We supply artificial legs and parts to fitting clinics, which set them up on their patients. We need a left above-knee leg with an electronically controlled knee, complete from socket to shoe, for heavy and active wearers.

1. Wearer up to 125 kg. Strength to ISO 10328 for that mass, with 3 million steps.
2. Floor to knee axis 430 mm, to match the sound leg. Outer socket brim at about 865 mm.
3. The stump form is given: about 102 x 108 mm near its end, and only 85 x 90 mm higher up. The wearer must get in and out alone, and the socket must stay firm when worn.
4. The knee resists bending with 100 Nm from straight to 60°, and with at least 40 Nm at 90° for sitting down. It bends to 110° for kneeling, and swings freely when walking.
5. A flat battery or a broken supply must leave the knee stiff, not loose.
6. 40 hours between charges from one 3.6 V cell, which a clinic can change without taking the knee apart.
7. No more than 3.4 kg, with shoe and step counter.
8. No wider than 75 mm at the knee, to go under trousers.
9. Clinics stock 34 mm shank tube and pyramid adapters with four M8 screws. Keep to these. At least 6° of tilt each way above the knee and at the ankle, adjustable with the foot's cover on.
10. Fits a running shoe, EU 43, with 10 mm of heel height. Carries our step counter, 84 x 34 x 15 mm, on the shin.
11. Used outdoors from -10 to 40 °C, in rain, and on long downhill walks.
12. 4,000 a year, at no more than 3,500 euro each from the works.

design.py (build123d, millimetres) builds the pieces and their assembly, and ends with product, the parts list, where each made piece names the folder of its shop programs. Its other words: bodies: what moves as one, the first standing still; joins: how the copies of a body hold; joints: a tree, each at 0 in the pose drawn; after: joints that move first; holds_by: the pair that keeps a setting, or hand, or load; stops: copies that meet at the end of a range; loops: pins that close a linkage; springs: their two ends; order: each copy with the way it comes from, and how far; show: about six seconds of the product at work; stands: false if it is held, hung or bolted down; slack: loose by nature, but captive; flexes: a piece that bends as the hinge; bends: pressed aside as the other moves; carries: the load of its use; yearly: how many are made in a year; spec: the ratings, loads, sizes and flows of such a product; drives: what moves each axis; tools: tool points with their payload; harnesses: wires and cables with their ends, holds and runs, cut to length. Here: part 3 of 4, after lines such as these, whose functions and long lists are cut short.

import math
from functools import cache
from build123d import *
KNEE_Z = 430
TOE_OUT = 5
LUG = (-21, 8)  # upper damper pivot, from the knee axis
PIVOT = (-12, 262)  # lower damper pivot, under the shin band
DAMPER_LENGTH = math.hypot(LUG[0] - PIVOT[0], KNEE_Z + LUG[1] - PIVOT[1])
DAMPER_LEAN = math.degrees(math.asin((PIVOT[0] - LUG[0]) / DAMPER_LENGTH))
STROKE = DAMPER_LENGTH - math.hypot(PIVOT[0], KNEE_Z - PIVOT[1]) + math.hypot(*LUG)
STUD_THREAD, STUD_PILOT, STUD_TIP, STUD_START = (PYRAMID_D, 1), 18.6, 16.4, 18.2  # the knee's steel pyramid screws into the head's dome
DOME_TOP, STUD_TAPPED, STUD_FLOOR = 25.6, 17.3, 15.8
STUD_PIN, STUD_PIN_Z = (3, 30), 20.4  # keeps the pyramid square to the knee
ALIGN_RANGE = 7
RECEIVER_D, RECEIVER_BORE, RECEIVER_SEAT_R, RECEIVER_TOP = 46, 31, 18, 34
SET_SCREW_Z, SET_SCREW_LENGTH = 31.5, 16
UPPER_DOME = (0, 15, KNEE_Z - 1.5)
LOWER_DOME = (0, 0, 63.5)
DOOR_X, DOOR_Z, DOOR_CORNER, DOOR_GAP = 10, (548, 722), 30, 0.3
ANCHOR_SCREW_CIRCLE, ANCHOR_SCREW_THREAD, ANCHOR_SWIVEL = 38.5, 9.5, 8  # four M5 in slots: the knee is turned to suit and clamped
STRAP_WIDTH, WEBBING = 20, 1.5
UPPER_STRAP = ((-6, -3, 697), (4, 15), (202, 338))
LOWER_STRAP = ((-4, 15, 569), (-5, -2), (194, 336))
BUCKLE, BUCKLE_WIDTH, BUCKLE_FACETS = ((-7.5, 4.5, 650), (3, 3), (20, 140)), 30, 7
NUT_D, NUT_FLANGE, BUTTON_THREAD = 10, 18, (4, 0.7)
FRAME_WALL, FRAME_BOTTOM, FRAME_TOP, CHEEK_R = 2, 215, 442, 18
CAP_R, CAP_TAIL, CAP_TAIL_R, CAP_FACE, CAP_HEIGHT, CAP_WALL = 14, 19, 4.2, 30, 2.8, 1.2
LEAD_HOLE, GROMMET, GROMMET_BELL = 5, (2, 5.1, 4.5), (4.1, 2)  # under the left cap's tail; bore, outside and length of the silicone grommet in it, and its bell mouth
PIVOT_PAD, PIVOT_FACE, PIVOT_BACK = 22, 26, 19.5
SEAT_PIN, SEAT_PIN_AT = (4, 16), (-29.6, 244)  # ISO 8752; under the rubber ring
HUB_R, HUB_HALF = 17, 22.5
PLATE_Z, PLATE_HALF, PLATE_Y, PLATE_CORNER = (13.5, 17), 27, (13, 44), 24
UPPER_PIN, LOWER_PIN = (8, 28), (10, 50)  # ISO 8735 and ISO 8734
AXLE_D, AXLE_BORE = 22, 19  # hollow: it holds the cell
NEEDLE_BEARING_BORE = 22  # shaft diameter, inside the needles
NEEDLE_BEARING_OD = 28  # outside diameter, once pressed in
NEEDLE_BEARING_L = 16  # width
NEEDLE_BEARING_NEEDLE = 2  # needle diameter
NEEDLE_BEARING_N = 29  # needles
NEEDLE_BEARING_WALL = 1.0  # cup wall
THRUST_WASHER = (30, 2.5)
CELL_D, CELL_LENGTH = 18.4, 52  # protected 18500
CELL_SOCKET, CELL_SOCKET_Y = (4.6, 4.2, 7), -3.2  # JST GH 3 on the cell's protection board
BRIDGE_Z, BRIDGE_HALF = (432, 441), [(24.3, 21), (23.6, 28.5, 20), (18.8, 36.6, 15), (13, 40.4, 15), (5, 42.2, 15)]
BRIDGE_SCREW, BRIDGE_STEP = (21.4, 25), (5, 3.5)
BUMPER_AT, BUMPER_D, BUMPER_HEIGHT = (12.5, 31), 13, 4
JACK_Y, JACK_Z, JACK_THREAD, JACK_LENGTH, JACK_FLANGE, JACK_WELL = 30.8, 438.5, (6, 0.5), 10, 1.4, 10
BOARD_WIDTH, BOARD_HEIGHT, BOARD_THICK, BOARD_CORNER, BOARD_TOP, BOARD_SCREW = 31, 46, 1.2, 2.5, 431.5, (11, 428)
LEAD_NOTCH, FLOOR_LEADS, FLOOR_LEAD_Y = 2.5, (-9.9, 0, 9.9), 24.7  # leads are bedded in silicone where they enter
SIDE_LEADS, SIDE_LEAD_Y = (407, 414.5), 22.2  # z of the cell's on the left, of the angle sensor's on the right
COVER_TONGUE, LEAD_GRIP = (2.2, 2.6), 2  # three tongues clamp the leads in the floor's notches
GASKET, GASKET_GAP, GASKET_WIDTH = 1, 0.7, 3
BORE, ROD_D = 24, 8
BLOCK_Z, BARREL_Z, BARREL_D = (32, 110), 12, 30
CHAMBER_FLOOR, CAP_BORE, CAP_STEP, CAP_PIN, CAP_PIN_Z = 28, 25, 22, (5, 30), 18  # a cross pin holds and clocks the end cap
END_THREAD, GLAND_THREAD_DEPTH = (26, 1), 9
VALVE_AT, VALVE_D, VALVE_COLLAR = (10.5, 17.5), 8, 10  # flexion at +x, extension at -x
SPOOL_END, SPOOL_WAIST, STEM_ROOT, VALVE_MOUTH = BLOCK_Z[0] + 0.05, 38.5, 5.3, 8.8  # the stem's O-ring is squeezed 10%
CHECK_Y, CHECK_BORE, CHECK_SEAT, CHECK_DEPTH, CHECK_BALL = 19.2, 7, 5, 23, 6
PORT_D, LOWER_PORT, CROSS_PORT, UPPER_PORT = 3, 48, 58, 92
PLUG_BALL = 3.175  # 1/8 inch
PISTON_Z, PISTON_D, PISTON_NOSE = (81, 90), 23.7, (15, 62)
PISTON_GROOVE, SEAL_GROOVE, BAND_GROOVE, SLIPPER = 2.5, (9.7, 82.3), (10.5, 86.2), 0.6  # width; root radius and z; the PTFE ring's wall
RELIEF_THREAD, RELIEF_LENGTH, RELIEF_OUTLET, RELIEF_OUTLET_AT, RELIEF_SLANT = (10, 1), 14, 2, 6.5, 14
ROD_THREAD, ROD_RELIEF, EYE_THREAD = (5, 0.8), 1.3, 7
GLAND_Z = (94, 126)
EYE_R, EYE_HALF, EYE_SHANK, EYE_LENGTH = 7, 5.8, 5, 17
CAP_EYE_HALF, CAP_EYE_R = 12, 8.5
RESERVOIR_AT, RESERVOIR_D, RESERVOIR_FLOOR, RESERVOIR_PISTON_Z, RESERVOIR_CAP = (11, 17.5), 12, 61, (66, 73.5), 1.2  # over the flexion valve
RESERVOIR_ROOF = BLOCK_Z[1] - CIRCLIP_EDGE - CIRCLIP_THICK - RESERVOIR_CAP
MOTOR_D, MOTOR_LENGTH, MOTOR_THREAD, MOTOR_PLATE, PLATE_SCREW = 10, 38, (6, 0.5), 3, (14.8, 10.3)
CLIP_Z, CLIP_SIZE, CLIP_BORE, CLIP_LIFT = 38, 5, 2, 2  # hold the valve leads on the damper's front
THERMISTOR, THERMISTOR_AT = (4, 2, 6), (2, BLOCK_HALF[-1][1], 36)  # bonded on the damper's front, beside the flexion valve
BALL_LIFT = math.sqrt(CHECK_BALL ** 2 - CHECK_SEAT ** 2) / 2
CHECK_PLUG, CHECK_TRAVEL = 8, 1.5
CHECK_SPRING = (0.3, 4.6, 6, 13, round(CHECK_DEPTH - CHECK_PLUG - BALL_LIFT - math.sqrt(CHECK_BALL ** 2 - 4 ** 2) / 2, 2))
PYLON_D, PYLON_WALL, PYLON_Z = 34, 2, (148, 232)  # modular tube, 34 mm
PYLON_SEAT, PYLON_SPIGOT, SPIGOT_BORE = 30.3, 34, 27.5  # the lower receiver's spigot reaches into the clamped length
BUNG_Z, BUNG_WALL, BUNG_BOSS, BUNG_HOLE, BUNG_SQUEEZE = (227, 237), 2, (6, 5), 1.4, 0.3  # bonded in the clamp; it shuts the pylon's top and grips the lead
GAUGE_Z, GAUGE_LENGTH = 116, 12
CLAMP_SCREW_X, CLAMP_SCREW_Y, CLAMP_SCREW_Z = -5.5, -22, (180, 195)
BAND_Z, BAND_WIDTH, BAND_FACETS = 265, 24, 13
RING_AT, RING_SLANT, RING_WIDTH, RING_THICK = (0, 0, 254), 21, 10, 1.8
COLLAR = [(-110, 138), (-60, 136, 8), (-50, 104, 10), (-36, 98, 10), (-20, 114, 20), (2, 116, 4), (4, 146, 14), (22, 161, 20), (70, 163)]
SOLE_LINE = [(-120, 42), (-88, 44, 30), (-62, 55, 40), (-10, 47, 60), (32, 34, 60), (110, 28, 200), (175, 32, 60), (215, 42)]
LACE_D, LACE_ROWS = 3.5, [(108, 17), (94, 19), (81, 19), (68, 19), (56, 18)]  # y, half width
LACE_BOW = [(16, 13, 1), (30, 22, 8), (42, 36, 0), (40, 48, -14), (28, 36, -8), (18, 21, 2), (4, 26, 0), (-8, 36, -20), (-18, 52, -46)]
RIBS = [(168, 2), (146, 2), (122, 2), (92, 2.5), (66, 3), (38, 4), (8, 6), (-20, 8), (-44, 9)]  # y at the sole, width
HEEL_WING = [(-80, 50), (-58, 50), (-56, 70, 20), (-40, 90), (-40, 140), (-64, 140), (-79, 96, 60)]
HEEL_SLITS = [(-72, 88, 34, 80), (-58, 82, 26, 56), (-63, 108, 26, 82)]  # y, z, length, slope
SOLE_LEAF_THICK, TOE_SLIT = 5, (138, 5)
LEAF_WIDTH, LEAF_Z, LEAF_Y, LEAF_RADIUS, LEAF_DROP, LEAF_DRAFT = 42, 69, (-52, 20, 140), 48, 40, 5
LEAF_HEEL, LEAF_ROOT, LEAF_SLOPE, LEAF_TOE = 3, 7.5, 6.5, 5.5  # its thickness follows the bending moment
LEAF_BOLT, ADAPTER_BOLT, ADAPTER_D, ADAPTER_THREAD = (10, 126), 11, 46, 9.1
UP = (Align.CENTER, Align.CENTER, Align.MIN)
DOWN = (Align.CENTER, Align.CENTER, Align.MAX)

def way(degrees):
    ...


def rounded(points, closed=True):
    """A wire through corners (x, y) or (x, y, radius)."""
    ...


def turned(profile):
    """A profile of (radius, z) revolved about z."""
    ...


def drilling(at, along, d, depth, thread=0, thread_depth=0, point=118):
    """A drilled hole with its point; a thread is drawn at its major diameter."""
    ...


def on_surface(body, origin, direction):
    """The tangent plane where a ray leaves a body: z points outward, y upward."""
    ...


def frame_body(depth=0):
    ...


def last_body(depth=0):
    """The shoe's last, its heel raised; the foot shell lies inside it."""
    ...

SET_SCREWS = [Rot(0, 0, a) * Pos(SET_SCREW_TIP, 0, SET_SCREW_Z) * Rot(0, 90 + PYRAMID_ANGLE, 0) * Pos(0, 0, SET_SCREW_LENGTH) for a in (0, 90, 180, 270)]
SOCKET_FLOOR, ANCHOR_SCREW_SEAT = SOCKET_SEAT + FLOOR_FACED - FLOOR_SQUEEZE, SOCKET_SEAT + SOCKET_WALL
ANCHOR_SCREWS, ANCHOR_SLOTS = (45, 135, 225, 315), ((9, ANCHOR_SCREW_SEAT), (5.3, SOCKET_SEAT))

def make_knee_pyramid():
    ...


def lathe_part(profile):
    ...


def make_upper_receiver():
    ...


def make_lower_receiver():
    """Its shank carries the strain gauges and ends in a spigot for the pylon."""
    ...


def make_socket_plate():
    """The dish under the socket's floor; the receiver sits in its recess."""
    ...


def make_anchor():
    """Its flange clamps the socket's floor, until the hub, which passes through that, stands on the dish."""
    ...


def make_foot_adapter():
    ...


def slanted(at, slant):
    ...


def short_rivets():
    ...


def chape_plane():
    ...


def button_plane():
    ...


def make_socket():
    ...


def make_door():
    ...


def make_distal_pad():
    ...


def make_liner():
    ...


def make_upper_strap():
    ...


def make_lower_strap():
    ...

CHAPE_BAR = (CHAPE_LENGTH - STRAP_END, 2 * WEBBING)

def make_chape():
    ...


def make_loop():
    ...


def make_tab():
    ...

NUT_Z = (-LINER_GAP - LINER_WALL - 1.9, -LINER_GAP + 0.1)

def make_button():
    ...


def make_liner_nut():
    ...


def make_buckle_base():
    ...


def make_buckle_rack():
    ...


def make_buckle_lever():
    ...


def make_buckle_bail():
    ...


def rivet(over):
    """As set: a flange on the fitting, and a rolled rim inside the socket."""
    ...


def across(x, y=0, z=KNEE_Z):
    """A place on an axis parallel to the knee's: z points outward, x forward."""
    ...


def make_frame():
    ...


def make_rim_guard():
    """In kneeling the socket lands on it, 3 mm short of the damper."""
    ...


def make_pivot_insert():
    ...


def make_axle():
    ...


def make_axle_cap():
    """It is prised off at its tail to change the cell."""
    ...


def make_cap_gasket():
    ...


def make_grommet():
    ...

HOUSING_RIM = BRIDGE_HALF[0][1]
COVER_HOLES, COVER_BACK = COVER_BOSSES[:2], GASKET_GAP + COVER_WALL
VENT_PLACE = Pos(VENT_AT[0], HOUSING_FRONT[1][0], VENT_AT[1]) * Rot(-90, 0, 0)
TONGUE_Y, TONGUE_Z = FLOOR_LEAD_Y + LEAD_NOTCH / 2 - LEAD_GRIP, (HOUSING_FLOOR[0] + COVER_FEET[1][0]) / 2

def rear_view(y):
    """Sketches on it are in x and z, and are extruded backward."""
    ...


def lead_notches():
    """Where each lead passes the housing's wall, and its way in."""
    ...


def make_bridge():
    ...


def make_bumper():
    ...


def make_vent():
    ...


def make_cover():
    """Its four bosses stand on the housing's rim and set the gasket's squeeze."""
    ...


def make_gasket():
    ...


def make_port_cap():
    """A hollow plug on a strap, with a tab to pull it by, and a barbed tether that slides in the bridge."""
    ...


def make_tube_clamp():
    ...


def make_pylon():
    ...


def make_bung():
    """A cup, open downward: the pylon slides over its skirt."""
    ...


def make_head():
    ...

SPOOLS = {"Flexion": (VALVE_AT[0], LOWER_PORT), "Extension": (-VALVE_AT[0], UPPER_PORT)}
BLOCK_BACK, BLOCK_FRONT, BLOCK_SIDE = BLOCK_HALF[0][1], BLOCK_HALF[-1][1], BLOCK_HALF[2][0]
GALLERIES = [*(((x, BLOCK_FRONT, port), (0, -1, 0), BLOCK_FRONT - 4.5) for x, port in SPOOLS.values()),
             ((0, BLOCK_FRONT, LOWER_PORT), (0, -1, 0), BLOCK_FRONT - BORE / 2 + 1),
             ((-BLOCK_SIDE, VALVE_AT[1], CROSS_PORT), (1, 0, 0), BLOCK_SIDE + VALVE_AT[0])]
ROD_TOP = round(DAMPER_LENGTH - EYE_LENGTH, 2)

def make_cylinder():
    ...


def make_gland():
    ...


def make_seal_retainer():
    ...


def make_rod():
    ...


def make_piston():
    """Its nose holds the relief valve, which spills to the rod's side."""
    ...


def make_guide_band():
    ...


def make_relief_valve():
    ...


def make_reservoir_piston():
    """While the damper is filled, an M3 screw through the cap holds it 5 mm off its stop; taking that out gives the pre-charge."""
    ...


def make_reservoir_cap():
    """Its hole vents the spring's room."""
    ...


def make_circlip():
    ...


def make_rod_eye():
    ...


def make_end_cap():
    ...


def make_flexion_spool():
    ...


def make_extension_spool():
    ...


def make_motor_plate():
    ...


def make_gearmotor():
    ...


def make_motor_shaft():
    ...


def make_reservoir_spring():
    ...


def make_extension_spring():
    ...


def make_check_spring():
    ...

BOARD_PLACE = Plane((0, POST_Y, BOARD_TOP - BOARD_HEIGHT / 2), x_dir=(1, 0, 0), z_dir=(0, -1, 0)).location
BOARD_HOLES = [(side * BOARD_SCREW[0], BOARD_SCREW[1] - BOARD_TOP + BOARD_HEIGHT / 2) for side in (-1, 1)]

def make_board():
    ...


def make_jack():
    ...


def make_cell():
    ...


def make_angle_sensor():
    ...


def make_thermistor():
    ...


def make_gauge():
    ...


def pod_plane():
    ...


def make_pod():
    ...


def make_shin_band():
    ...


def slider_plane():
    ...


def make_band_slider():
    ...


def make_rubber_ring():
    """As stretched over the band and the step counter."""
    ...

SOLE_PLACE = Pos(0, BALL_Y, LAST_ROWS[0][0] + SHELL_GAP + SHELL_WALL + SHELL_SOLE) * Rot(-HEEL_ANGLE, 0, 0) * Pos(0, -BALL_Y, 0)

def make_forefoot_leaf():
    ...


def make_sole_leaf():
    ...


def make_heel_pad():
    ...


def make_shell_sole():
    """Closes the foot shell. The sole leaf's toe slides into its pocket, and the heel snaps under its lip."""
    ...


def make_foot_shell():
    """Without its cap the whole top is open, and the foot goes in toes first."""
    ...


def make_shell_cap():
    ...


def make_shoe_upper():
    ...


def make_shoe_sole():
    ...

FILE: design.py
def make_shoe_cage():
    """The moulded ribs that run in waves from the mudguard up to the laces."""
    with BuildSketch() as ribs:
        add(Face(rounded([*((y, z + 10, *r) for y, z, *r in SOLE_LINE), *((y, z + 12, *r) for y, z, *r in SOLE_LINE[::-1])])))
        for y, width in RIBS:
            foot, reach = 37 + max(60 - y, 0) / 6, max(110 - y, 10) / 3
            wave = [(y + reach * t + sway, foot + 80 * t, r) for t, sway, r in ((0, 2, 0), (0.18, -9, 8), (0.36, 12, 8), (0.56, 8, 14), (1, 26, 0))]
            add(Face(rounded([*((a + width, b, r) for a, b, r in wave), *wave[::-1]])))
        add(Face(rounded(HEEL_WING)))
        for y, z, length, angle in HEEL_SLITS:
            with Locations((y, z)):
                SlotOverall(length, 5, rotation=angle, mode=Mode.SUBTRACT)
        add(Face(rounded([(SOLE_LINE[0][0], 0), (SOLE_LINE[-1][0], 0), *((y, z + 10, *r) for y, z, *r in SOLE_LINE[::-1])])), mode=Mode.SUBTRACT)
        add(Face(rounded([*((y, z - 4, *r) for y, z, *r in COLLAR), (COLLAR[-1][0], 200), (COLLAR[0][0], 200)])), mode=Mode.SUBTRACT)
    waves = Solid.extrude(Plane.YZ.offset(-80) * ribs.faces().sort_by(SortBy.AREA)[-1], (160, 0, 0))
    with BuildPart() as part:
        add(waves)
        add(last_body(-0.8), mode=Mode.INTERSECT, clean=False)
        add(last_body(-0.04), mode=Mode.SUBTRACT, clean=False)
    return max(part.solids(), key=lambda solid: len(solid.faces()))


def make_shoe_lace():
    over = lambda x, y: on_surface(last_body(), (x, y, 45), (0, 0, 1)).offset(LACE_D / 2 + 0.9).origin
    points = [over((-1) ** k * half * t, y - 6 + 6 * t) for k, (y, half) in enumerate(LACE_ROWS) for t in (1, 0.35, -0.35)]
    last = over(-LACE_ROWS[-1][1], LACE_ROWS[-1][0] - 12)
    points += [last, *(last + Vector(p) for p in LACE_BOW)]
    with BuildPart() as part:
        with BuildLine() as path:
            FilletPolyline(*points, radius=LACE_D - 1)
        with BuildSketch(Plane(points[0], z_dir=points[1] - points[0])):
            Circle(LACE_D / 2)
        sweep(path=path.wire())
    return part.part


# ================================================================ standard parts
def keyed(profile, flats, top, depth):
    """A turned fastener with a hexagon socket."""
    with BuildPart() as part:
        add(turned(profile))
        with BuildSketch(Plane.XY.offset(top)):
            RegularPolygon(flats / 2, 6, major_radius=False)
        extrude(amount=-depth, mode=Mode.SUBTRACT)
    return part.part


def shank(d, length):
    return [(0, -length), (0.42 * d, -length), (d / 2, 0.08 * d - length)]


def cap_screw(d, length, head, flats):
    return keyed([*shank(d, length), (d / 2, 0), (head / 2, 0), (head / 2, d, d / 10), (0, d)], flats, d, 0.55 * d)


def button_screw(d, length, flats):
    return keyed([*shank(d, length), (d / 2, 0), (0.95 * d, 0), (0.95 * d, 0.1 * d), (0.7 * d, 0.45 * d, 0.6 * d), (0.42 * d, 0.55 * d), (0, 0.55 * d)], flats, 0.55 * d, 0.35 * d)


def countersunk_screw(d, length, flats):
    return keyed([*shank(d, length), (d / 2, -0.62 * d), (1.12 * d, 0), (0, 0)], flats, 0, 0.44 * d)


def set_screw(d, length):
    return keyed([*shank(d, length), (d / 2, -0.5), (d / 2 - 0.5, 0), (0, 0)], d / 2, 0, min(0.39 * length + 1, 6))


def lock_nut():
    with BuildPart() as part:
        with BuildSketch():
            RegularPolygon(4, 6, major_radius=False)
        extrude(amount=4.7)
        Cylinder(3.7, 6.2, align=UP)
        Cylinder(2.5, 20, mode=Mode.SUBTRACT)
    return part.part


def pin(d, length):
    r, half = d / 2, length / 2
    return lathe_part([(0, -half), (r - 0.4, -half), (r, 0.8 - half), (r, half - 0.8), (r - 0.4, half), (0, half)])


def make_upper_pin():
    """Its left end is tapped for a puller."""
    with BuildPart() as part:
        add(pin(*UPPER_PIN))
        add(drilling((0, 0, -UPPER_PIN[1] / 2), (0, 0, 1), 4.2, 10, 5, 8), mode=Mode.SUBTRACT)
    return part.part


def make_seat_pin():
    d, length = SEAT_PIN
    with BuildPart() as part:
        add(Pos(0, 0, -length / 2) * pin(d, length))
        Cylinder(0.3 * d, length, align=DOWN, mode=Mode.SUBTRACT)
        Box(0.12 * d, d, length, align=(Align.CENTER, Align.MAX, Align.MAX), mode=Mode.SUBTRACT)
    return part.part


def ring(inside, outside, length):
    return lathe_part([(inside / 2, 0), (outside / 2, 0), (outside / 2, length), (inside / 2, length)])


def o_ring(bore, cord):
    with BuildPart() as part:
        Torus((bore + cord) / 2, cord / 2)
    return part.part


def ball(d):
    with BuildPart() as part:
        Sphere(d / 2)
    return part.part

def make_cable_clip():
    with BuildPart() as part:
        with BuildSketch(Plane.XZ):
            with Locations((0, -0.6)):
                RectangleRounded(CLIP_SIZE, 1, 0.4)
            with Locations((0, -CLIP_LIFT)):
                Circle(CLIP_BORE / 2 + 0.7)
                Circle(CLIP_BORE / 2, mode=Mode.SUBTRACT)
                Rectangle(CLIP_BORE / 2, CLIP_BORE, align=(Align.CENTER, Align.MAX), mode=Mode.SUBTRACT)
        extrude(amount=CLIP_SIZE / 2, both=True)
    return part.part


def make_rod_seal():
    return lathe_part([(4.15, 0), (6.85, 0), (7.2, 3.3), (6.65, 4), (6.1, 4), (5.5, 2.2), (4.9, 4), (4.35, 4), (3.8, 3.3)])


def make_wiper():
    return lathe_part([(4.6, 0), (6, 0), (6, 3), (5, 3), (4.3, 4), (3.95, 4), (4.6, 2)])


def make_needle_bearing_cup():
    with BuildPart() as cup:
        Cylinder(NEEDLE_BEARING_OD / 2, NEEDLE_BEARING_L)
        fillet(cup.edges().filter_by(GeomType.CIRCLE), 0.8 * NEEDLE_BEARING_WALL)  # drawn and rolled over
        Cylinder(NEEDLE_BEARING_OD / 2 - NEEDLE_BEARING_WALL, NEEDLE_BEARING_L - 2 * NEEDLE_BEARING_WALL, mode=Mode.SUBTRACT)
        Cylinder(NEEDLE_BEARING_BORE / 2 + 0.05, NEEDLE_BEARING_L, mode=Mode.SUBTRACT)  # the two seals are drawn with the cup
    return Pos(0, 0, NEEDLE_BEARING_L / 2) * cup.part


def make_needle_bearing_needles():
    middle, room = (NEEDLE_BEARING_BORE + NEEDLE_BEARING_NEEDLE) / 2, NEEDLE_BEARING_L - 2 * NEEDLE_BEARING_WALL
    with BuildPart() as needles:
        Cylinder(middle + 0.25 * NEEDLE_BEARING_NEEDLE, room - 0.2)  # the cage
        Cylinder(middle - 0.2 * NEEDLE_BEARING_NEEDLE, room, mode=Mode.SUBTRACT)
        with PolarLocations(middle, NEEDLE_BEARING_N):
            Cylinder(NEEDLE_BEARING_NEEDLE / 2 - 0.01, room - 0.4 * NEEDLE_BEARING_NEEDLE - 0.6)
    return Pos(0, 0, NEEDLE_BEARING_L / 2) * needles.part


# ================================================================ places
FOOT = Rot(0, 0, TOE_OUT)
KNEE = Pos(0, 0, KNEE_Z)
DAMPER = Pos(0, *PIVOT) * Rot(DAMPER_LEAN, 0, 0)
EYE = DAMPER * Pos(0, 0, DAMPER_LENGTH)
ALONG_X = Rot(0, 90, 0)
OVER = Rot(180, 0, 0)
MOTOR_Z = BLOCK_Z[0] - MOTOR_PLATE
VALVES = {"Flexion": DAMPER * Pos(VALVE_AT[0], VALVE_AT[1]) * Rot(0, 0, -90), "Extension": DAMPER * Pos(-VALVE_AT[0], VALVE_AT[1])}  # standing: flexion shut, extension open
CHECKS = [DAMPER * Pos(0, CHECK_Y, BLOCK_Z[1]), DAMPER * Pos(0, CHECK_Y, BLOCK_Z[0]) * OVER]
RESERVOIR = DAMPER * Pos(*RESERVOIR_AT)
COVER_PLACE = rear_view(HOUSING_RIM).location
GROMMET_PLACE = across(GROMMET[2] - CAP_FACE, CAP_TAIL)
SIDES = (-1, 1)
CLIPS = [DAMPER * Plane((x, BLOCK_FRONT, CLIP_Z), x_dir=(1, 0, 0), z_dir=(0, -1, 0)).location for x, _ in SPOOLS.values()]
SENSOR_AT = (21, BRIDGE_HALF[0][1], BRIDGE_Z[0])

if __name__ == "__main__":
    alignment_screw, short_rivet, sealing_plug = set_screw(8, SET_SCREW_LENGTH), rivet(WEBBING + 0.1), ball(PLUG_BALL)
    pivot_insert, axle_cap, bumper, gauge = make_pivot_insert(), make_axle_cap(), make_bumper(), make_gauge()
    cup, needles, gearmotor, motor_shaft, check_spring = make_needle_bearing_cup(), make_needle_bearing_needles(), make_gearmotor(), make_motor_shaft(), make_check_spring()
    buckle, cable_clip = slanted(*BUCKLE[:2]).location, make_cable_clip()
    assembly = Compound(children=[
        FOOT * make_shoe_sole(),  # Shoe sole-1
        FOOT * make_shoe_upper(),  # Shoe upper-1
        FOOT * make_shoe_cage(),  # Shoe cage-1
        FOOT * make_shoe_lace(),  # Shoe lace-1
        FOOT * make_foot_shell(),  # Foot shell-1
        FOOT * make_shell_cap(),  # Shell cap-1
        FOOT * SOLE_PLACE * make_shell_sole(),  # Shell sole-1
        FOOT * SOLE_PLACE * make_sole_leaf(),  # Sole leaf-1
        FOOT * make_forefoot_leaf(),  # Forefoot leaf-1
        FOOT * make_heel_pad(),  # Heel pad-1
        *[FOOT * SOLE_PLACE * Pos(side * LEAF_BOLT[0], LEAF_BOLT[1]) * OVER * countersunk_screw(5, 20, 3) for side in SIDES],  # Leaf bolt
        *[FOOT * SOLE_PLACE * Pos(side * LEAF_BOLT[0], LEAF_BOLT[1], SOLE_LEAF_THICK + LEAF_TOE) * lock_nut() for side in SIDES],  # Leaf nut
        FOOT * Pos(LOWER_DOME) * make_foot_adapter(),  # Foot adapter-1
        *[FOOT * Pos(0, side * ADAPTER_BOLT, LEAF_Z) * OVER * cap_screw(6, 16, 10, 5) for side in SIDES],  # Adapter bolt
        FOOT * Pos(LOWER_DOME) * make_lower_receiver(),  # Lower receiver-1
        *[FOOT * Pos(LOWER_DOME) * place * alignment_screw for place in SET_SCREWS],  # Alignment screw
        Location() * make_pylon(),  # Pylon-1
        *[Pos(0, 0, GAUGE_Z) * Rot(0, 0, turn) * gauge for turn in (0, 180)],  # Strain gauge
        Location() * make_tube_clamp(),  # Tube clamp-1
        *[across(CLAMP_SCREW_X, CLAMP_SCREW_Y, z) * cap_screw(5, 16, 8.5, 4) for z in CLAMP_SCREW_Z],  # Clamp screw
        Location() * make_frame(),  # Frame-1
        Pos(0, *SEAT_PIN_AT) * Rot(90, 0, 0) * make_seat_pin(),  # Seat pin-1
        Location() * make_bung(),  # Pylon bung-1
        *[across(side * PIVOT_FACE, *PIVOT) * pivot_insert for side in SIDES],  # Pivot insert
        *[place * cable_clip for place in CLIPS],  # Cable clip
        DAMPER * ALONG_X * pin(*LOWER_PIN),  # Lower pin-1
        KNEE * ALONG_X * make_axle(),  # Axle-1
        KNEE * make_cell(),  # Cell-1
        *[across(side * (CAP_FACE + GASKET_GAP)) * axle_cap for side in SIDES],  # Axle cap
        *[across(side * CAP_FACE) * make_cap_gasket() for side in SIDES],  # Cap gasket
        GROMMET_PLACE * make_grommet(),  # Lead grommet-1
        Location() * make_rim_guard(),  # Rim guard-1
        *[across(side * (HUB_HALF + 0.05)) * ring(AXLE_D + 0.2, *THRUST_WASHER) for side in SIDES],  # Thrust washer
        Location() * make_bridge(),  # Stop bridge-1
        *[Pos(side * BRIDGE_SCREW[0], BRIDGE_SCREW[1], BRIDGE_Z[1] - BRIDGE_STEP[1]) * cap_screw(2, 10, 3.8, 1.5) for side in SIDES],  # Bridge screw
        *[KNEE * Pos(side * BUMPER_AT[0], BUMPER_AT[1], PLATE_Z[0] - BUMPER_HEIGHT) * bumper for side in SIDES],  # Bumper
        BOARD_PLACE * make_board(),  # Controller board-1
        *[BOARD_PLACE * Pos(*at, BOARD_THICK) * cap_screw(2, 5, 3.8, 1.5) for at in BOARD_HOLES],  # Board screw
        Pos(SENSOR_AT) * make_angle_sensor(),  # Angle sensor-1
        Pos(0, JACK_Y, JACK_Z) * make_jack(),  # Charging socket-1
        VENT_PLACE * make_vent(),  # Sound vent-1
        COVER_PLACE * make_gasket(),  # Cover gasket-1
        COVER_PLACE * make_cover(),  # Electronics cover-1
        *[COVER_PLACE * Pos(*at, COVER_BACK) * countersunk_screw(2, 6, 1.3) for at in COVER_HOLES],  # Cover screw
        Location() * make_port_cap(),  # Port cap-1
        pod_plane().location * make_pod(),  # Step counter-1
        Pos(0, 0, BAND_Z) * make_shin_band(),  # Shin band-1
        slider_plane().location * make_band_slider(),  # Band slider-1
        slanted(RING_AT, (RING_SLANT, 0)).location * make_rubber_ring(),  # Rubber ring-1
        DAMPER * make_cylinder(),  # Cylinder-1
        *[DAMPER * Pos(Vector(at) + Vector(along) * (PLUG_BALL / 2)) * sealing_plug for at, along, _ in GALLERIES],  # Sealing plug
        DAMPER * Pos(0, BLOCK_BACK, UPPER_PORT) * Rot(90, 0, 0) * ring(4.1, 7.5, 1),  # Filling seal-1
        DAMPER * Pos(0, BLOCK_BACK - 1, UPPER_PORT) * Rot(90, 0, 0) * button_screw(4, 5, 2.5),  # Filling screw-1
        *[place * Pos(0, 0, BALL_LIFT - CHECK_DEPTH) * ball(CHECK_BALL) for place in CHECKS],  # Check ball
        *[place * Pos(0, 0, -CHECK_PLUG - CHECK_SPRING[4]) * check_spring for place in CHECKS],  # Check spring
        *[place * set_screw(8, CHECK_PLUG) for place in CHECKS],  # Check plug
        DAMPER * make_gland(),  # Gland-1
        DAMPER * Pos(0, 0, GLAND_Z[0]) * make_seal_retainer(),  # Seal retainer-1
        DAMPER * Pos(0, 0, GLAND_Z[0] + 6) * OVER * make_rod_seal(),  # Rod seal-1
        DAMPER * Pos(0, 0, GLAND_Z[1] - 3) * make_wiper(),  # Wiper-1
        *[place * ring(ROD_D, 10, 10) for place in (DAMPER * Pos(0, 0, GLAND_Z[1] - 13), EYE * ALONG_X * Pos(0, 0, -5))],  # Rod bush
        *[DAMPER * Pos(0, 0, z) * o_ring(21.5, 1.5) for z in (GLAND_Z[0] + 2.5, CHAMBER_FLOOR - 2.5)],  # Bore O-ring
        RESERVOIR * make_reservoir_piston(),  # Reservoir piston-1
        RESERVOIR * Pos(0, 0, RESERVOIR_PISTON_Z[0] + 3) * o_ring(9.5, 1.5),  # Reservoir O-ring-1
        RESERVOIR * Pos(0, 0, RESERVOIR_PISTON_Z[1]) * make_reservoir_spring(),  # Reservoir spring-1
        RESERVOIR * Pos(0, 0, RESERVOIR_ROOF + RESERVOIR_CAP) * OVER * make_reservoir_cap(),  # Reservoir cap-1
        RESERVOIR * Pos(0, 0, RESERVOIR_ROOF + RESERVOIR_CAP) * make_circlip(),  # Reservoir circlip-1
        DAMPER * Pos(0, 0, CHAMBER_FLOOR) * make_extension_spring(),  # Extension spring-1
        DAMPER * make_end_cap(),  # End cap-1
        DAMPER * Pos(0, 0, CAP_PIN_Z) * ALONG_X * pin(*CAP_PIN),  # Cap pin-1
        *[across(side * (CAP_EYE_HALF - 10), *PIVOT) * ring(LOWER_PIN[0], 12, 10) for side in SIDES],  # Pivot bush
        VALVES["Flexion"] * make_flexion_spool(),  # Flexion spool-1
        VALVES["Extension"] * make_extension_spool(),  # Extension spool-1
        *[place * Pos(0, 0, BLOCK_Z[0] + 4.05) * o_ring(STEM_ROOT, 1.5) for place in VALVES.values()],  # Spool O-ring
        DAMPER * Pos(0, 0, MOTOR_Z) * make_motor_plate(),  # Motor plate-1
        *[DAMPER * Pos(side * PLATE_SCREW[0], PLATE_SCREW[1], MOTOR_Z) * OVER * cap_screw(3, 8, 5.5, 2.5) for side in SIDES],  # Plate screw
        *[place * Pos(0, 0, MOTOR_Z) * gearmotor for place in VALVES.values()],  # Valve motor
        *[place * Pos(0, 0, MOTOR_Z) * motor_shaft for place in VALVES.values()],  # Valve motor shaft
        DAMPER * Pos(THERMISTOR_AT) * make_thermistor(),  # Damper thermistor-1
        DAMPER * make_rod(),  # Piston rod-1
        DAMPER * make_piston(),  # Piston-1
        DAMPER * Pos(0, 0, SEAL_GROOVE[1] + PISTON_GROOVE / 2) * o_ring(19, 2),  # Piston O-ring-1
        DAMPER * Pos(0, 0, SEAL_GROOVE[1] + 0.05) * ring(BORE - 2 * SLIPPER, BORE, PISTON_GROOVE - 0.1),  # Piston slipper-1
        DAMPER * Pos(0, 0, BAND_GROOVE[1] + 0.05) * make_guide_band(),  # Guide band-1
        DAMPER * Pos(0, 0, PISTON_NOSE[1]) * OVER * make_relief_valve(),  # Relief valve-1
        EYE * make_rod_eye(),  # Rod eye-1
        EYE * ALONG_X * make_upper_pin(),  # Upper pin-1
        KNEE * make_head(),  # Knee head-1
        Pos(UPPER_DOME) * make_knee_pyramid(),  # Knee pyramid-1
        Pos(UPPER_DOME) * Pos(0, 0, STUD_PIN_Z) * ALONG_X * pin(*STUD_PIN),  # Pyramid pin-1
        *[across(side * (HUB_HALF - 0.3 - NEEDLE_BEARING_L)) * cup for side in SIDES],  # Bearing cup
        *[across(side * (HUB_HALF - 0.3 - NEEDLE_BEARING_L)) * needles for side in SIDES],  # Bearing needles
        across(HUB_HALF) * ring(NEEDLE_BEARING_OD + 2.6, 2 * HUB_R, 1.4),  # Ring magnet-1
        Pos(UPPER_DOME) * make_upper_receiver(),  # Upper receiver-1
        *[Pos(UPPER_DOME) * place * alignment_screw for place in SET_SCREWS],  # Alignment screw
        Pos(UPPER_DOME) * make_socket_plate(),  # Socket plate-1
        Pos(UPPER_DOME) * make_anchor(),  # Socket anchor-1
        *[Pos(UPPER_DOME) * Rot(0, 0, bearing) * Pos(ANCHOR_SCREW_CIRCLE / 2, 0, ANCHOR_SCREW_SEAT) * cap_screw(5, 16, 8.5, 4) for bearing in ANCHOR_SCREWS],  # Anchor screw
        Location() * make_distal_pad(),  # Distal pad-1
        Location() * make_socket(),  # Socket-1
        Location() * make_door(),  # Socket door-1
        Location() * make_liner(),  # Liner-1
        slanted(*UPPER_STRAP[:2]).location * make_upper_strap(),  # Upper strap-1
        slanted(*LOWER_STRAP[:2]).location * make_lower_strap(),  # Lower strap-1
        buckle * make_buckle_base(),  # Buckle base-1
        buckle * make_buckle_lever(),  # Buckle lever-1
        buckle * make_buckle_bail(),  # Buckle bail-1
        buckle * make_buckle_rack(),  # Buckle rack-1
        *[plane.location * short_rivet for plane in short_rivets()],  # Rivet
        chape_plane().location * make_chape(),  # Chape-1
        chape_plane().location * Pos(0, *CHAPE_BAR) * make_loop(),  # Wire loop-1
        chape_plane().location * rivet(2 * WEBBING + 0.1),  # Chape rivet-1
        button_plane().location * make_tab(),  # Pull tab-1
        button_plane().location * Rot(0, 0, -25) * make_button(),  # Liner button-1
        button_plane().location * make_liner_nut(),  # Liner nut-1
    ])


# ================================================================ product
def spot(place, *at):
    return [round(v, 3) for v in (place * Pos(*at or (0, 0, 0))).position]


def heading(place, *along):
    return [round(b - a, 5) for a, b in zip(place.position, (place * Pos(*along)).position)]


def copies(name, *numbers):
    return [f"{name}-{k}" for k in numbers or (1, 2)]


def made(name, material, finish, *threads, **more):
    return {name: {"folder": name.lower().replace(" ", "_"), "material": material, "finish": finish, **({"threads": list(threads)} if threads else {}), **more}}


def bought(name, what, material=None, finish=None, grams=None, **more):
    return {name: {k: v for k, v in {"bought": what, "material": material, "finish": finish, "grams": grams, **more}.items() if v}}


def thread(male, size, z0, z1, y=0):
    return {"male": male, "d": size[0], "pitch": size[1], "from": [0, y, z0], "to": [0, y, z1]}


def put(names, coming=None, travel=40, **more):
    return {"put": [names] if isinstance(names, str) else names, **({"from": list(coming), "travel": travel} if coming else {}), **more}


def from_both_sides(name, travel=30):
    return [put(copy, (side, 0, 0), travel) for copy, side in zip(copies(name), SIDES)]


def stride(seconds, foot, knee, flexion, extension):
    lug = Vector(LUG).rotate(Axis.Z, knee) + Vector(-PIVOT[0], KNEE_Z - PIVOT[1])
    displaced = round((DAMPER_LENGTH - lug.length) * (ROD_D / RESERVOIR_D) ** 2, 2)
    return {"move": {"foot flexure": foot, "knee": knee, "flexion valve": flexion, "extension valve": extension, "reservoir": displaced}, "seconds": seconds}


ABOVE, BELOW, LEFT, RIGHT, BEHIND = (0, 0, 1), (0, 0, -1), (-1, 0, 0), (1, 0, 0), (0, -1, 0)
ROD_UP, ROD_DOWN, DAMPER_BACK = heading(DAMPER, 0, 0, 1), heading(DAMPER, 0, 0, -1), heading(DAMPER, 0, -1, 0)
SHOE, BUCKLE_NAME = "running shoe, left, EU 43", "lever buckle with toothed catch, aluminium, 30 mm"
MOTOR = "planetary gear motor 10 mm, 3 V 0.3 A, 64:1, 150 rpm, 0.03 N m, with magnetic encoder"  # stalls at twice that current and torque
BEARING = "drawn cup needle bearing HK2216-2RS, sealed, 22 x 28 x 16"
ALIGNMENT_SCREWS = [base * place for base in (FOOT * Pos(LOWER_DOME), Pos(UPPER_DOME)) for place in SET_SCREWS]
RESERVOIR_STROKE = STROKE * (ROD_D / RESERVOIR_D) ** 2
# Only tilt and lean stay set: a pyramid turns while its screws are backed off, and tightening squares it again
ALIGNMENT = {"tilt": [-ALIGN_RANGE, ALIGN_RANGE], "lean": [-ALIGN_RANGE, ALIGN_RANGE], "turn": [-ALIGN_RANGE, ALIGN_RANGE]}
BACKED_OFF, FOUR = 1620, (1, 2, 3, 4)
DOWN_THE_SOCKET = [[0, 0, 50], [-7, -4, 80], [0, -6, 35], [-4, -16, 140], [0, 0, 110]]
CHECK_VALVES = list(zip((1, 2), ("upper", "lower"), CHECKS))


def taped(z, bearing, lift=1.3):
    """A hold on the frame's inner wall."""
    wall = on_surface(frame_body(FRAME_WALL), (0, 0, z), way(bearing))
    return {"by": "tape", "on": "Frame-1", "at": spot(wall.location, 0, 0, -lift), "along": heading(wall.location, 0, 1, 0)}


def header(reference):
    return {"board": "Controller board-1", "ref": reference}


def leads(on, at, out, row=RIGHT):
    return {"on": on, "by": "lead", "at": at, "out": out, "row": row, "pitch": 0.9}


def straight(start, end, gauge, *wires):
    """Wires (net, colour, amps) from pin to like pin."""
    return [[net, f"{start}.{k}", f"{end}.{k}", f"AWG{gauge} {colour} PTFE", amps] for k, (net, colour, amps) in enumerate(wires, 1)]


def service_loop(z, rise):
    """One turn of slack inside the pylon, so that its plug can be joined outside the clamp."""
    return [spot(Rot(0, 0, 90 * k), 8, 0, z + rise * k / 4) for k in range(5)]


def bedded(notch, **more):
    """A hold in one of the housing's notches, which is filled with silicone."""
    at, inward = lead_notches()[notch]
    return {"by": "glue", "on": "Stop bridge-1", "at": at, "along": inward, **more}


def valve_lead(name, k, notch, reference, net):
    """Clipped to the damper on the bench; from there it bows freely up to the housing."""
    x, foot = SPOOLS[name][0], MOTOR_Z - MOTOR_LENGTH + 4
    return {"name": f"{name} valve", "after": f"Cable clip-{k}",
            "ends": {"motor": leads(f"Valve motor-{k}", spot(DAMPER, x, VALVE_AT[1] + MOTOR_D / 2, foot), heading(DAMPER, 0, 1, 0)),
                     "board": {**header(reference), **IN_FRAME, "keyed": "each lead comes up under its own socket"}},
            "holds": {"clip": {"by": f"Cable clip-{k}", "at": spot(CLIPS[k - 1], 0, 0, -CLIP_LIFT), "along": ROD_UP},
                      "notch": {"by": "Electronics cover-1", "at": [FLOOR_LEADS[notch], TONGUE_Y + LEAD_GRIP / 2, TONGUE_Z], "along": ABOVE, "after": "@cover"}},
            "runs": [["motor", 50, spot(DAMPER, x, BLOCK_FRONT + 3, foot + 10), "clip", 95, "notch", 15, "board"]],
            "wires": straight("motor", "board", 30, (f"{net}_A", "yellow", 0.01), (f"{net}_B", "green", 0.01), ("+3V0", "orange", 0.01), ("GND", "blue", 0.01),
                              (f"{net}_P", "red", 0.3), (f"{net}_N", "black", 0.3))}


def with_thermistor(lead):
    """The damper's thermistor adds a seventh wire to the flexion valve's lead; its return is spliced to the encoder's."""
    sensor = leads("Damper thermistor-1", spot(DAMPER * Pos(THERMISTOR_AT), 0, THERMISTOR[1] / 2, 0), ROD_DOWN)
    splice = {"by": "splice", "at": spot(CLIPS[0], 0, -14, -CLIP_LIFT), "along": ROD_UP, "body": "cylinder"}
    run, others = lead["runs"][0], [wire for wire in lead["wires"] if wire[0] != "GND"]
    return {**lead, "ends": {**lead["ends"], "sensor": sensor, "return": splice},
            "runs": [["motor", 36, "return", 15, *run[run.index("clip"):]], ["sensor", 34, spot(CLIPS[0], -5, -22, -CLIP_LIFT), "return"]],
            "wires": [*others, *(["GND", end, "return.1", "AWG30 blue PTFE", 0.01] for end in ("motor.4", "board.4")),
                      ["OIL", "sensor.1", "board.7", "AWG32 white PTFE", 0.001], ["GND", "sensor.2", "return.1", "AWG32 blue PTFE", 0.001]]}


GAUGE_WIRES = [(net, colour, 0.003) for net, colour in (("+3V0", "red"), ("TOE", "white"), ("GND", "black"), ("HEEL", "yellow"), ("+3V0", "orange"))]
GAUGE_PINS = ("toe.1", "toe.2", "return.1", "heel.2", "heel.3")  # both gauges share one return, so the five-way plug fits no other socket on the board
GAUGE_FORK = Pos(SPIGOT_BORE / 2 - 1.2, 0, PYLON_Z[0] + 14)
PYLON_PLUG = [0, 0, PYLON_Z[1] - 34]  # in the dry, under the bung
IN_FRAME = {"after": "@electronics"}  # from behind, between the cheeks, before cover and head go in
HARNESSES = [
    {"name": "Angle sensor", "after": "Board screw-1", "ends": {"sensor": leads("Angle sensor-1", spot(Pos(SENSOR_AT), 0, -1.2, 0), BELOW), "board": header("J3")},
     "holds": {"notch": bedded(4)}, "runs": [["sensor", 23, [22.5, 20.5, 420], "notch", 25, "board"]],
     "wires": straight("sensor", "board", 32, ("+3V0", "red", 0.003), ("SIN", "white", 0.001), ("COS", "yellow", 0.001), ("GND", "black", 0.003))},
    {"name": "Charging", "after": "Charging socket-1",  # a loop of slack, to plug it before the board goes in
     "ends": {"socket": {"on": "Charging socket-1", "by": "solder", "at": [0, JACK_Y, JACK_Z - JACK_LENGTH], "out": BELOW, "row": RIGHT, "pitch": 2.5}, "board": header("J2")},
     "runs": [["socket", 52, [-8, 32.4, 414], [-10, 32.4, 405], [-4, 32.4, 401], [2, 31, 402], "board"]], "wires": straight("socket", "board", 28, ("+5V", "red", 0.5), ("GND", "black", 0.5))},
    with_thermistor(valve_lead("Flexion", 1, 2, "J5", "FLEX")),
    valve_lead("Extension", 2, 0, "J6", "EXT"),
    {"name": "Pylon lead", "after": "Pylon bung-1",  # taped in while the frame is empty
     "ends": {"plug": {"by": "PicoBlade 5", "at": PYLON_PLUG, "out": ABOVE, "row": RIGHT, "mates": "Pylon.plug", "body": "shank", "fitted_in_place": True},
              "board": {**header("J4"), **IN_FRAME, "keyed": "the only five-way plug"}},
     "holds": {"bung": {"by": "Pylon bung-1", "at": [0, 0, BUNG_Z[1] - BUNG_BOSS[1] / 2], "along": ABOVE},
               "low": taped(280, 90), "middle": taped(320, 90), "high": taped(356, 90), "notch": bedded(1, **IN_FRAME)},
     "runs": [["plug", 85, *service_loop(PYLON_PLUG[2] + 11, 14), "bung", 52, [0, 12, 250], "low", 45, "middle", 38, "high", 28, "notch", 13, "board"]], "wires": straight("plug", "board", 32, *GAUGE_WIRES)},
    {"name": "Pylon", "after": "Strain gauge-1",
     "ends": {**{end: leads(f"Strain gauge-{k}", [0, side * (RECEIVER_BORE / 2 - 1), GAUGE_Z + GAUGE_LENGTH], ABOVE) for k, end, side in ((1, "toe", 1), (2, "heel", -1))},
              "return": {"by": "splice", "at": spot(GAUGE_FORK, -1, 0, -20), "along": ABOVE, "body": "shank"},
              "plug": {"by": "PicoBlade 5", "at": PYLON_PLUG, "out": BELOW, "row": RIGHT, "mates": "Pylon lead.plug", "body": "shank"}},
     "holds": {"fork": {"by": "glue", "on": "Lower receiver-1", "at": spot(GAUGE_FORK), "along": ABOVE}},
     "runs": [["toe", 42, "fork", 80, *service_loop(PYLON_PLUG[2] - 24, 13), "plug"], ["heel", 42, "fork"], ["return", 21, "fork"]],
     "wires": [*([net, start, f"plug.{k}", f"AWG32 {colour} PTFE", amps] for k, (start, (net, colour, amps)) in enumerate(zip(GAUGE_PINS, GAUGE_WIRES), 1)),
               *(["GND", start, "return.1", "AWG32 black PTFE", 0.003] for start in ("toe.3", "heel.1"))]},
    {"name": "Cell", **IN_FRAME,
     "ends": {"cell": {"on": "Cell-1", "by": "JST GH 3", "at": [-(CELL_LENGTH + CELL_SOCKET[0]) / 2, CELL_SOCKET_Y, KNEE_Z], "out": (0, 1, 0), "row": ABOVE, "after": "Cell-1", "fitted_in_place": True},
              "board": header("J1")},
     "holds": {"grommet": {"by": "Lead grommet-1", "at": spot(GROMMET_PLACE, 0, 0, 1), "along": RIGHT}, "notch": bedded(3)},
     "runs": [{"via": ["cell", 23, [-CAP_FACE - 1.1, 8, KNEE_Z], [-CAP_FACE - 1.1, CAP_TAIL - 1, KNEE_Z], "grommet", 30, [-21.5, CAP_TAIL + 0.5, KNEE_Z - 5],
                       [-22, CAP_TAIL + 2, SIDE_LEADS[0] + 4], "notch", 22, "board"], "dressed": True}],
     "wires": straight("cell", "board", 26, ("CELL", "red", 0.75), ("NTC", "white", 0.001), ("GND", "black", 0.75))},
]

product = {
    "name": "Above-knee prosthetic leg with microprocessor knee",
    "yearly": 4000,
    "pieces": {
        **made("Socket", "PA6", "#b3202e paint"),
        **made("Socket door", "PA6", "#b3202e paint"),
        **made("Liner", "silicone", "#3a3a3c rubber"),
        **made("Socket anchor", "aluminium 7075-T6", "aluminium"),
        **made("Socket plate", "aluminium 7075-T6", "#b3202e paint"),
        **made("Distal pad", "foam", "#3a3a3c foam"),
        **made("Upper receiver", "alloy steel 42CrMo4", "blackened steel"),  # quenched and tempered bar, as strong as Ti-6Al-4V
        **made("Lower receiver", "alloy steel 42CrMo4", "nickel"),
        **made("Upper strap", "fabric", "black fabric"),
        **made("Lower strap", "fabric", "black fabric"),
        **made("Chape", "fabric", "black fabric"),
        **made("Pull tab", "fabric", "black fabric"),
        **made("Shin band", "fabric", "black fabric"),
        **made("Wire loop", "stainless steel 304", "stainless steel"),
        **made("Liner button", "aluminium 7075-T6", "#f0702a aluminium", thread(True, BUTTON_THREAD, NUT_Z[0], -3.6)),
        **made("Liner nut", "aluminium 6061-T6", "aluminium", thread(False, BUTTON_THREAD, *NUT_Z)),
        **made("Knee head", "aluminium 7075-T6", "aluminium", thread(False, STUD_THREAD, *(UPPER_DOME[2] - KNEE_Z + z for z in (DOME_TOP, STUD_TAPPED)), y=UPPER_DOME[1])),
        **made("Knee pyramid", "alloy steel 42CrMo4", "nickel", thread(True, STUD_THREAD, STUD_START, DOME_TOP)),
        **made("Frame", "aluminium A356", "#54595a paint"),
        **made("Rim guard", "TPU", "#75716f rubber"),  # 60 Shore D
        **made("Pivot insert", "aluminium 7075-T6", "aluminium"),
        **made("Axle", "bearing steel 100Cr6", "bright steel"),
        **made("Axle cap", "PA6", "#c9cdd0 plastic"),
        **made("Cap gasket", "foam", "black foam"),  # closed-cell EPDM
        **made("Lead grommet", "silicone", "black rubber"),
        **made("Pylon bung", "silicone", "black rubber"),
        **made("Stop bridge", "aluminium 7075-T6", "aluminium"),
        **made("Bumper", "TPU", "black rubber"),  # 95 Shore A
        **made("Electronics cover", "ABS", "#10183c plastic"),
        **made("Cover gasket", "foam", "black foam"),  # closed-cell EPDM
        **made("Port cap", "TPU", "black rubber"),
        **made("Controller board", "FR4", "#16307a plastic"),
        **made("Tube clamp", "aluminium 7075-T6", "aluminium"),
        **made("Pylon", "aluminium 7075-T6", "aluminium"),
        **made("Cylinder", "aluminium 6061-T6", "aluminium", thread(False, END_THREAD, BLOCK_Z[1], BLOCK_Z[1] - GLAND_THREAD_DEPTH)),  # honed, and hard anodised in its bores too
        **made("Gland", "aluminium 7075-T6", "aluminium", thread(True, END_THREAD, BLOCK_Z[1] - 8, BLOCK_Z[1] - 1.6)),
        **made("Seal retainer", "brass C360", "brass"),

        **made("End cap", "aluminium 7075-T6", "aluminium"),
        **made("Piston rod", "steel C45", "chrome", thread(True, ROD_THREAD, PISTON_Z[1] - 8.5, PISTON_Z[1] - ROD_RELIEF), thread(True, ROD_THREAD, ROD_TOP + ROD_RELIEF, ROD_TOP + EYE_THREAD)),
        **made("Piston", "aluminium 7075-T6", "aluminium", thread(False, ROD_THREAD, *PISTON_Z)),
        **made("Rod eye", "aluminium 7075-T6", "#8b8468 aluminium", thread(False, ROD_THREAD, -EYE_LENGTH, EYE_THREAD + 1.3 - EYE_LENGTH)),
        **made("Reservoir piston", "acetal (POM)", "white plastic"),
        **made("Reservoir spring", "spring steel", "steel"),
        **made("Reservoir cap", "aluminium 6061-T6", "aluminium"),
        **made("Extension spring", "spring steel", "steel"),
        **made("Check spring", "stainless steel 304", "stainless steel"),
        **made("Flexion spool", "stainless steel 303", "stainless steel"),
        **made("Extension spool", "stainless steel 303", "stainless steel"),
        **made("Motor plate", "aluminium 6061-T6", "aluminium"),
        **made("Foot adapter", "alloy steel 42CrMo4", "nickel"),
        **made("Forefoot leaf", "alloy steel 42CrMo4", "black paint"),
        **made("Sole leaf", "aluminium 7075-T6", "black aluminium"),
        **made("Heel pad", "rubber NBR", "black rubber"),  # 60 Shore A: gives about 8 mm at heel strike
        **made("Foot shell", "TPU", "#dcb48e rubber"),
        **made("Shell sole", "TPU", "#dcb48e rubber"),  # solid, 85 Shore A, as the shell
        **made("Shell cap", "ABS", "#dca878 plastic"),
        **bought("Shoe sole", SHOE, "foam", "#dcc08a foam", 230),
        **bought("Shoe upper", SHOE, "fabric", "#2b2725 fabric", 125),
        **bought("Shoe cage", SHOE, "TPU", "#e8e6e2 rubber", 20),
        **bought("Shoe lace", SHOE, "fabric", "black fabric", 5),
        **bought("Step counter", "ankle step counter, sealed, 84 x 34 x 15", "ABS", "#141a38 plastic", 38),
        **bought("Band slider", "webbing slider, three-bar, 25 mm", "acetal (POM)", "black plastic", 1),
        **bought("Rubber ring", "silicone band 200 x 10 x 2", "silicone", "#bdbcb4 rubber", 5),
        # The buckle's lever goes over centre; its pivots are not drawn
        **bought("Buckle base", BUCKLE_NAME, "aluminium", "aluminium", 10),
        **bought("Buckle rack", BUCKLE_NAME, "aluminium", "aluminium", 4),
        **bought("Buckle lever", BUCKLE_NAME, "aluminium", "#c81e1e paint", 15),
        **bought("Buckle bail", BUCKLE_NAME, "aluminium", "#c81e1e paint", 12),
        **bought("Rivet", "tubular rivet 3 x 0.5 x 8, wide flange", "stainless steel", "stainless steel", 0.5, set=True),
        **bought("Chape rivet", "tubular rivet 3 x 0.5 x 10, wide flange", "stainless steel", "stainless steel", 0.6, set=True),
        **bought("Alignment screw", f"ISO4026 M8x{SET_SCREW_LENGTH}", finish="blackened steel"),
        **bought("Leaf bolt", "ISO10642 M5x20"),
        **bought("Leaf nut", "ISO7040 M5"),
        **bought("Adapter bolt", "ISO4762 M6x16"),
        **bought("Anchor screw", "ISO4762 M5x16"),
        **bought("Clamp screw", "ISO4762 M5x16", finish="stainless steel"),
        **bought("Board screw", "ISO4762 M2x5"),
        **bought("Bridge screw", "ISO4762 M2x10"),
        **bought("Cover screw", "ISO10642 M2x6"),
        **bought("Plate screw", "ISO4762 M3x8"),
        **bought("Filling screw", "ISO7380 M4x5", finish="stainless steel"),
        **bought("Filling seal", "flat sealing ring DIN 7603 4 x 7.5 x 1, copper", "copper", "copper", 0.3),
        **bought("Upper pin", "hardened dowel pin 8 m6 x 28 with extracting thread, steel, ISO 8735", "bearing steel 100Cr6", "bright steel", 10),
        **bought("Cap pin", "dowel pin ISO 8734 type A, 5 m6 x 30, hardened and ground", "bearing steel 100Cr6", "bright steel", 4.6),
        **bought("Pyramid pin", "dowel pin ISO 8734 type A, 3 m6 x 30, hardened and ground", "bearing steel 100Cr6", "bright steel", 1.7),
        **bought("Seat pin", "slotted spring pin ISO 8752 4 x 16, heavy duty, 11.24 kN", "spring steel", "blackened steel", 0.9),
        **bought("Lower pin", "hardened dowel pin 10 m6 x 50, steel, ISO 8734", "bearing steel 100Cr6", "bright steel", 31),
        **bought("Bearing cup", BEARING, "case-hardened sheet steel", "bright steel", 11.55),
        **bought("Bearing needles", BEARING, "bearing steel 100Cr6", "bright steel", 9.45),
        **bought("Thrust washer", "polymer thrust washer 22 x 30 x 2.5, self-lubricating", "PA6", "dark grey plastic", 1.1),
        **bought("Rod bush", "wrapped composite bush 8 x 10 x 10", "steel with bronze and PTFE lining", "tin-plated steel", 2.1),
        **bought("Pivot bush", "wrapped composite bush 10 x 12 x 10", "steel with bronze and PTFE lining", "tin-plated steel", 2.6),
        **bought("Rod seal", "hydraulic rod seal 8 x 14 x 4, polyurethane u-cup, 400 bar", "polyurethane rubber", "blue rubber", 0.4),
        **bought("Wiper", "rod wiper 8 x 12 x 3, press-in", "rubber NBR", "grey rubber", 0.3),
        **bought("Bore O-ring", "ORING 21.5x1.5", "rubber NBR"),
        **bought("Piston O-ring", "ORING 19x2", "rubber NBR"),
        **bought("Piston slipper", "PTFE slipper ring 24 x 22.8 x 2.4, worn over an O-ring, 350 bar", "PTFE", "#6b5a3a plastic", 0.3, flexible=True),
        **bought("Guide band", "piston guide band 24 x 21 x 2.4, split, bronze-filled PTFE", "PTFE", "#6b5a3a plastic", 0.7, flexible=True),
        **bought("Relief valve", "screw-in pressure relief valve M10x1, set to 150 bar", "stainless steel", "stainless steel", 6, threads=[thread(True, RELIEF_THREAD, 0, -RELIEF_LENGTH)]),
        **bought("Reservoir O-ring", "ORING 9.5x1.5", "rubber NBR"),
        **bought("Reservoir circlip", "bore circlip DIN 472 12 x 1, groove 12.5 x 1.1", "spring steel", "blackened steel", 0.4, flexible=True),
        **bought("Spool O-ring", "ORING 5.3x1.5", "rubber NBR"),
        **bought("Sealing plug", f"BALL {PLUG_BALL}"),
        **bought("Check ball", f"BALL {CHECK_BALL}"),
        **bought("Check plug", "taper screw plug DIN906 M8x1, steel, hexagon socket 4", "mild steel S235", "blackened steel", 2.5, threads=[thread(True, (8, 1), 0, -CHECK_PLUG)]),
        **bought("Valve motor", MOTOR, "steel", "steel", 15, threads=[thread(True, MOTOR_THREAD, 0, 2.8)]),
        **bought("Valve motor shaft", MOTOR, "steel", "bright steel", 0.5),
        **bought("Cell", "lithium-ion cell 18500, 3.6 V 2 Ah, with protection board, thermistor and JST GH socket", "steel", "blue plastic", 35),
        **bought("Ring magnet", "ring magnet 34 x 30.6 x 1.4, bonded NdFeB, diametric", "magnet", "dark grey plastic", 1.5),
        **bought("Angle sensor", "Hall angle sensor, off-axis, 3 V analogue, potted with leads", "epoxy", "black plastic", 0.4),
        **bought("Strain gauge", "strain gauge half bridge 1 kOhm, sealed, with leads", "polyimide", "#b8742a plastic", 0.3),
        **bought("Sound vent", "self-adhesive acoustic vent 6 x 0.3, water-repellent mesh", "fabric", "black fabric", 0.01),
        **bought("Cable clip", "adhesive cable clip for 2 mm leads, 5 x 5", "PA6", "black plastic", 0.06),
        **bought("Charging socket", "DC panel socket 3.5 x 1.3, M6 x 0.5, 5 V 1 A", "brass", "nickel", 1.5, threads=[thread(True, JACK_THREAD, 0, -7)]),
        **bought("Damper thermistor", "NTC thermistor 10 kOhm B3435, surface sensor 6 x 4 x 2, to 150 C, potted with leads", "epoxy", "black plastic", 0.1),
    },
    "bodies": {
        "foot": ["Foot shell-1", "Shell cap-1", "Shell sole-1", "Sole leaf-1"],
        "ankle": ["Foot adapter-1", "Forefoot leaf-1", *copies("Adapter bolt")],
        "shank": ["Lower receiver-1", "Pylon-1", *copies("Strain gauge"), "Tube clamp-1", *copies("Clamp screw"), "Frame-1", "Seat pin-1", *copies("Pivot insert"),
                  "Lower pin-1", "Axle-1", "Cell-1", *copies("Axle cap"), *copies("Thrust washer"), "Stop bridge-1", *copies("Bridge screw"), *copies("Bumper"), "Controller board-1", *copies("Board screw"),
                  "Angle sensor-1", "Charging socket-1", "Sound vent-1", "Cover gasket-1", "Electronics cover-1", *copies("Cover screw"), "Port cap-1",
                  "Step counter-1", "Shin band-1", "Band slider-1", "Rubber ring-1", *copies("Cap gasket"), "Lead grommet-1", "Rim guard-1", "Pylon bung-1"],
        "cylinder": ["Cylinder-1", *copies("Sealing plug", *FOUR), "Filling seal-1", "Filling screw-1", *copies("Check spring"), *copies("Check plug"),
                     "Gland-1", "Seal retainer-1", "Rod seal-1", "Wiper-1", "Rod bush-1", *copies("Bore O-ring"), "Reservoir spring-1", "Reservoir cap-1", "Reservoir circlip-1", "Extension spring-1",
                     "End cap-1", "Cap pin-1", *copies("Pivot bush"), "Motor plate-1", *copies("Plate screw"), *copies("Valve motor"), *copies("Cable clip"), "Damper thermistor-1"],
        "rod": ["Piston rod-1", "Piston-1", "Piston O-ring-1", "Piston slipper-1", "Guide band-1", "Relief valve-1", "Rod eye-1", "Rod bush-2"],
        "reservoir piston": ["Reservoir piston-1", "Reservoir O-ring-1"],
        "upper check ball": ["Check ball-1"],
        "lower check ball": ["Check ball-2"],
        "flexion spool": ["Flexion spool-1", "Spool O-ring-1", "Valve motor shaft-1"],
        "extension spool": ["Extension spool-1", "Spool O-ring-2", "Valve motor shaft-2"],
        "knee head": ["Knee head-1", "Knee pyramid-1", "Pyramid pin-1", "Upper pin-1", *copies("Bearing cup"), *copies("Bearing needles"), "Ring magnet-1"],
        # With the buckle undone the door lifts out of its keys against the two elastic straps, and swings open on them; here both are part of the thigh
        "thigh": ["Upper receiver-1", "Socket plate-1", "Socket anchor-1", *copies("Anchor screw", *FOUR), "Distal pad-1",
                  "Socket-1", "Socket door-1", "Liner-1", "Upper strap-1", "Lower strap-1", "Buckle base-1", "Buckle lever-1", "Buckle bail-1",
                  "Buckle rack-1", *copies("Rivet", *range(1, 9)), "Chape-1", "Chape rivet-1", "Pull tab-1", "Liner button-1", "Liner nut-1"],
        "loop": ["Wire loop-1"],
        **{f"screw {k}": [f"Alignment screw-{k}"] for k in range(1, 9)},
    },
    # Threads that turn or shake (anchor screws at 6 N m, set screws at 15, knee pyramid, rod, gland, motors, bridge, adapter) take thread locker; check plugs and relief valve take sealant.
    # The axle and the two pressed spigots take retaining compound.
    "joins": [
        ["Heel pad-1", "Sole leaf-1", "glue"], ["Shell sole-1", "Foot shell-1", "glue"], ["Shell sole-1", "Sole leaf-1", "snap"], ["Shell cap-1", "Foot shell-1", "snap"],
        ["Lower receiver-1", "Pylon-1", "press"], *([g, "Lower receiver-1", "glue"] for g in copies("Strain gauge")), ["Tube clamp-1", "Pylon-1", "clamp"],
        *([c, "Frame-1", "press"] for c in ("Tube clamp-1", "Seat pin-1", "Axle-1")), *([c, "Frame-1", "glue"] for c in copies("Pivot insert")),
        *([c, "Frame-1", "glue"] for c in ("Rim guard-1", "Lead grommet-1", *copies("Cap gasket"))), ["Pylon bung-1", "Tube clamp-1", "glue"],  # RTV silicone seals the leads in grommet and bung
        *([c, "Axle-1", "snap"] for c in copies("Axle cap")), *(["Lower pin-1", c, "press"] for c in copies("Pivot insert")),
        *([c, "Stop bridge-1", "glue"] for c in ("Angle sensor-1", "Sound vent-1", *copies("Bumper"))), ["Port cap-1", "Charging socket-1", "press"], ["Cover gasket-1", "Electronics cover-1", "glue"],
        ["Shin band-1", "Frame-1", "tie"], ["Shin band-1", "Step counter-1", "tie"], ["Rubber ring-1", "Shin band-1", "tie"], ["Band slider-1", "Shin band-1", "sew"],
        *([c, "Cylinder-1", "press"] for c in copies("Sealing plug", *FOUR)), *([c, "Gland-1", "press"] for c in ("Seal retainer-1", "Wiper-1", "Rod bush-1")),
        *([c, "End cap-1", "press"] for c in ("Cap pin-1", *copies("Pivot bush"))), ["Rod bush-2", "Rod eye-1", "press"],
        *([c, "Cylinder-1", "glue"] for c in ("Damper thermistor-1", *copies("Cable clip"))),
        *([c, "Knee head-1", "press"] for c in ("Upper pin-1", "Pyramid pin-1", *copies("Bearing cup"))), ["Ring magnet-1", "Knee head-1", "glue"],
        ["Socket anchor-1", "Socket-1", "glue"],  # structural polyurethane fills the play round hub and flange; the faced floor is clamped between anchor and dish
        ["Distal pad-1", "Socket anchor-1", "rests"],  # under the liner; it is lifted out to reach the anchor screws
        ["Liner nut-1", "Liner-1", "glue"],  # RTV silicone; its flange takes the pull
        *(["Chape rivet-1", c, "stake"] for c in ("Chape-1", "Socket-1")),
        *([f"Rivet-{k}", "Socket door-1" if plane.origin.X > DOOR_X else "Socket-1", "stake"] for k, plane in enumerate(short_rivets(), 1)),
    ],
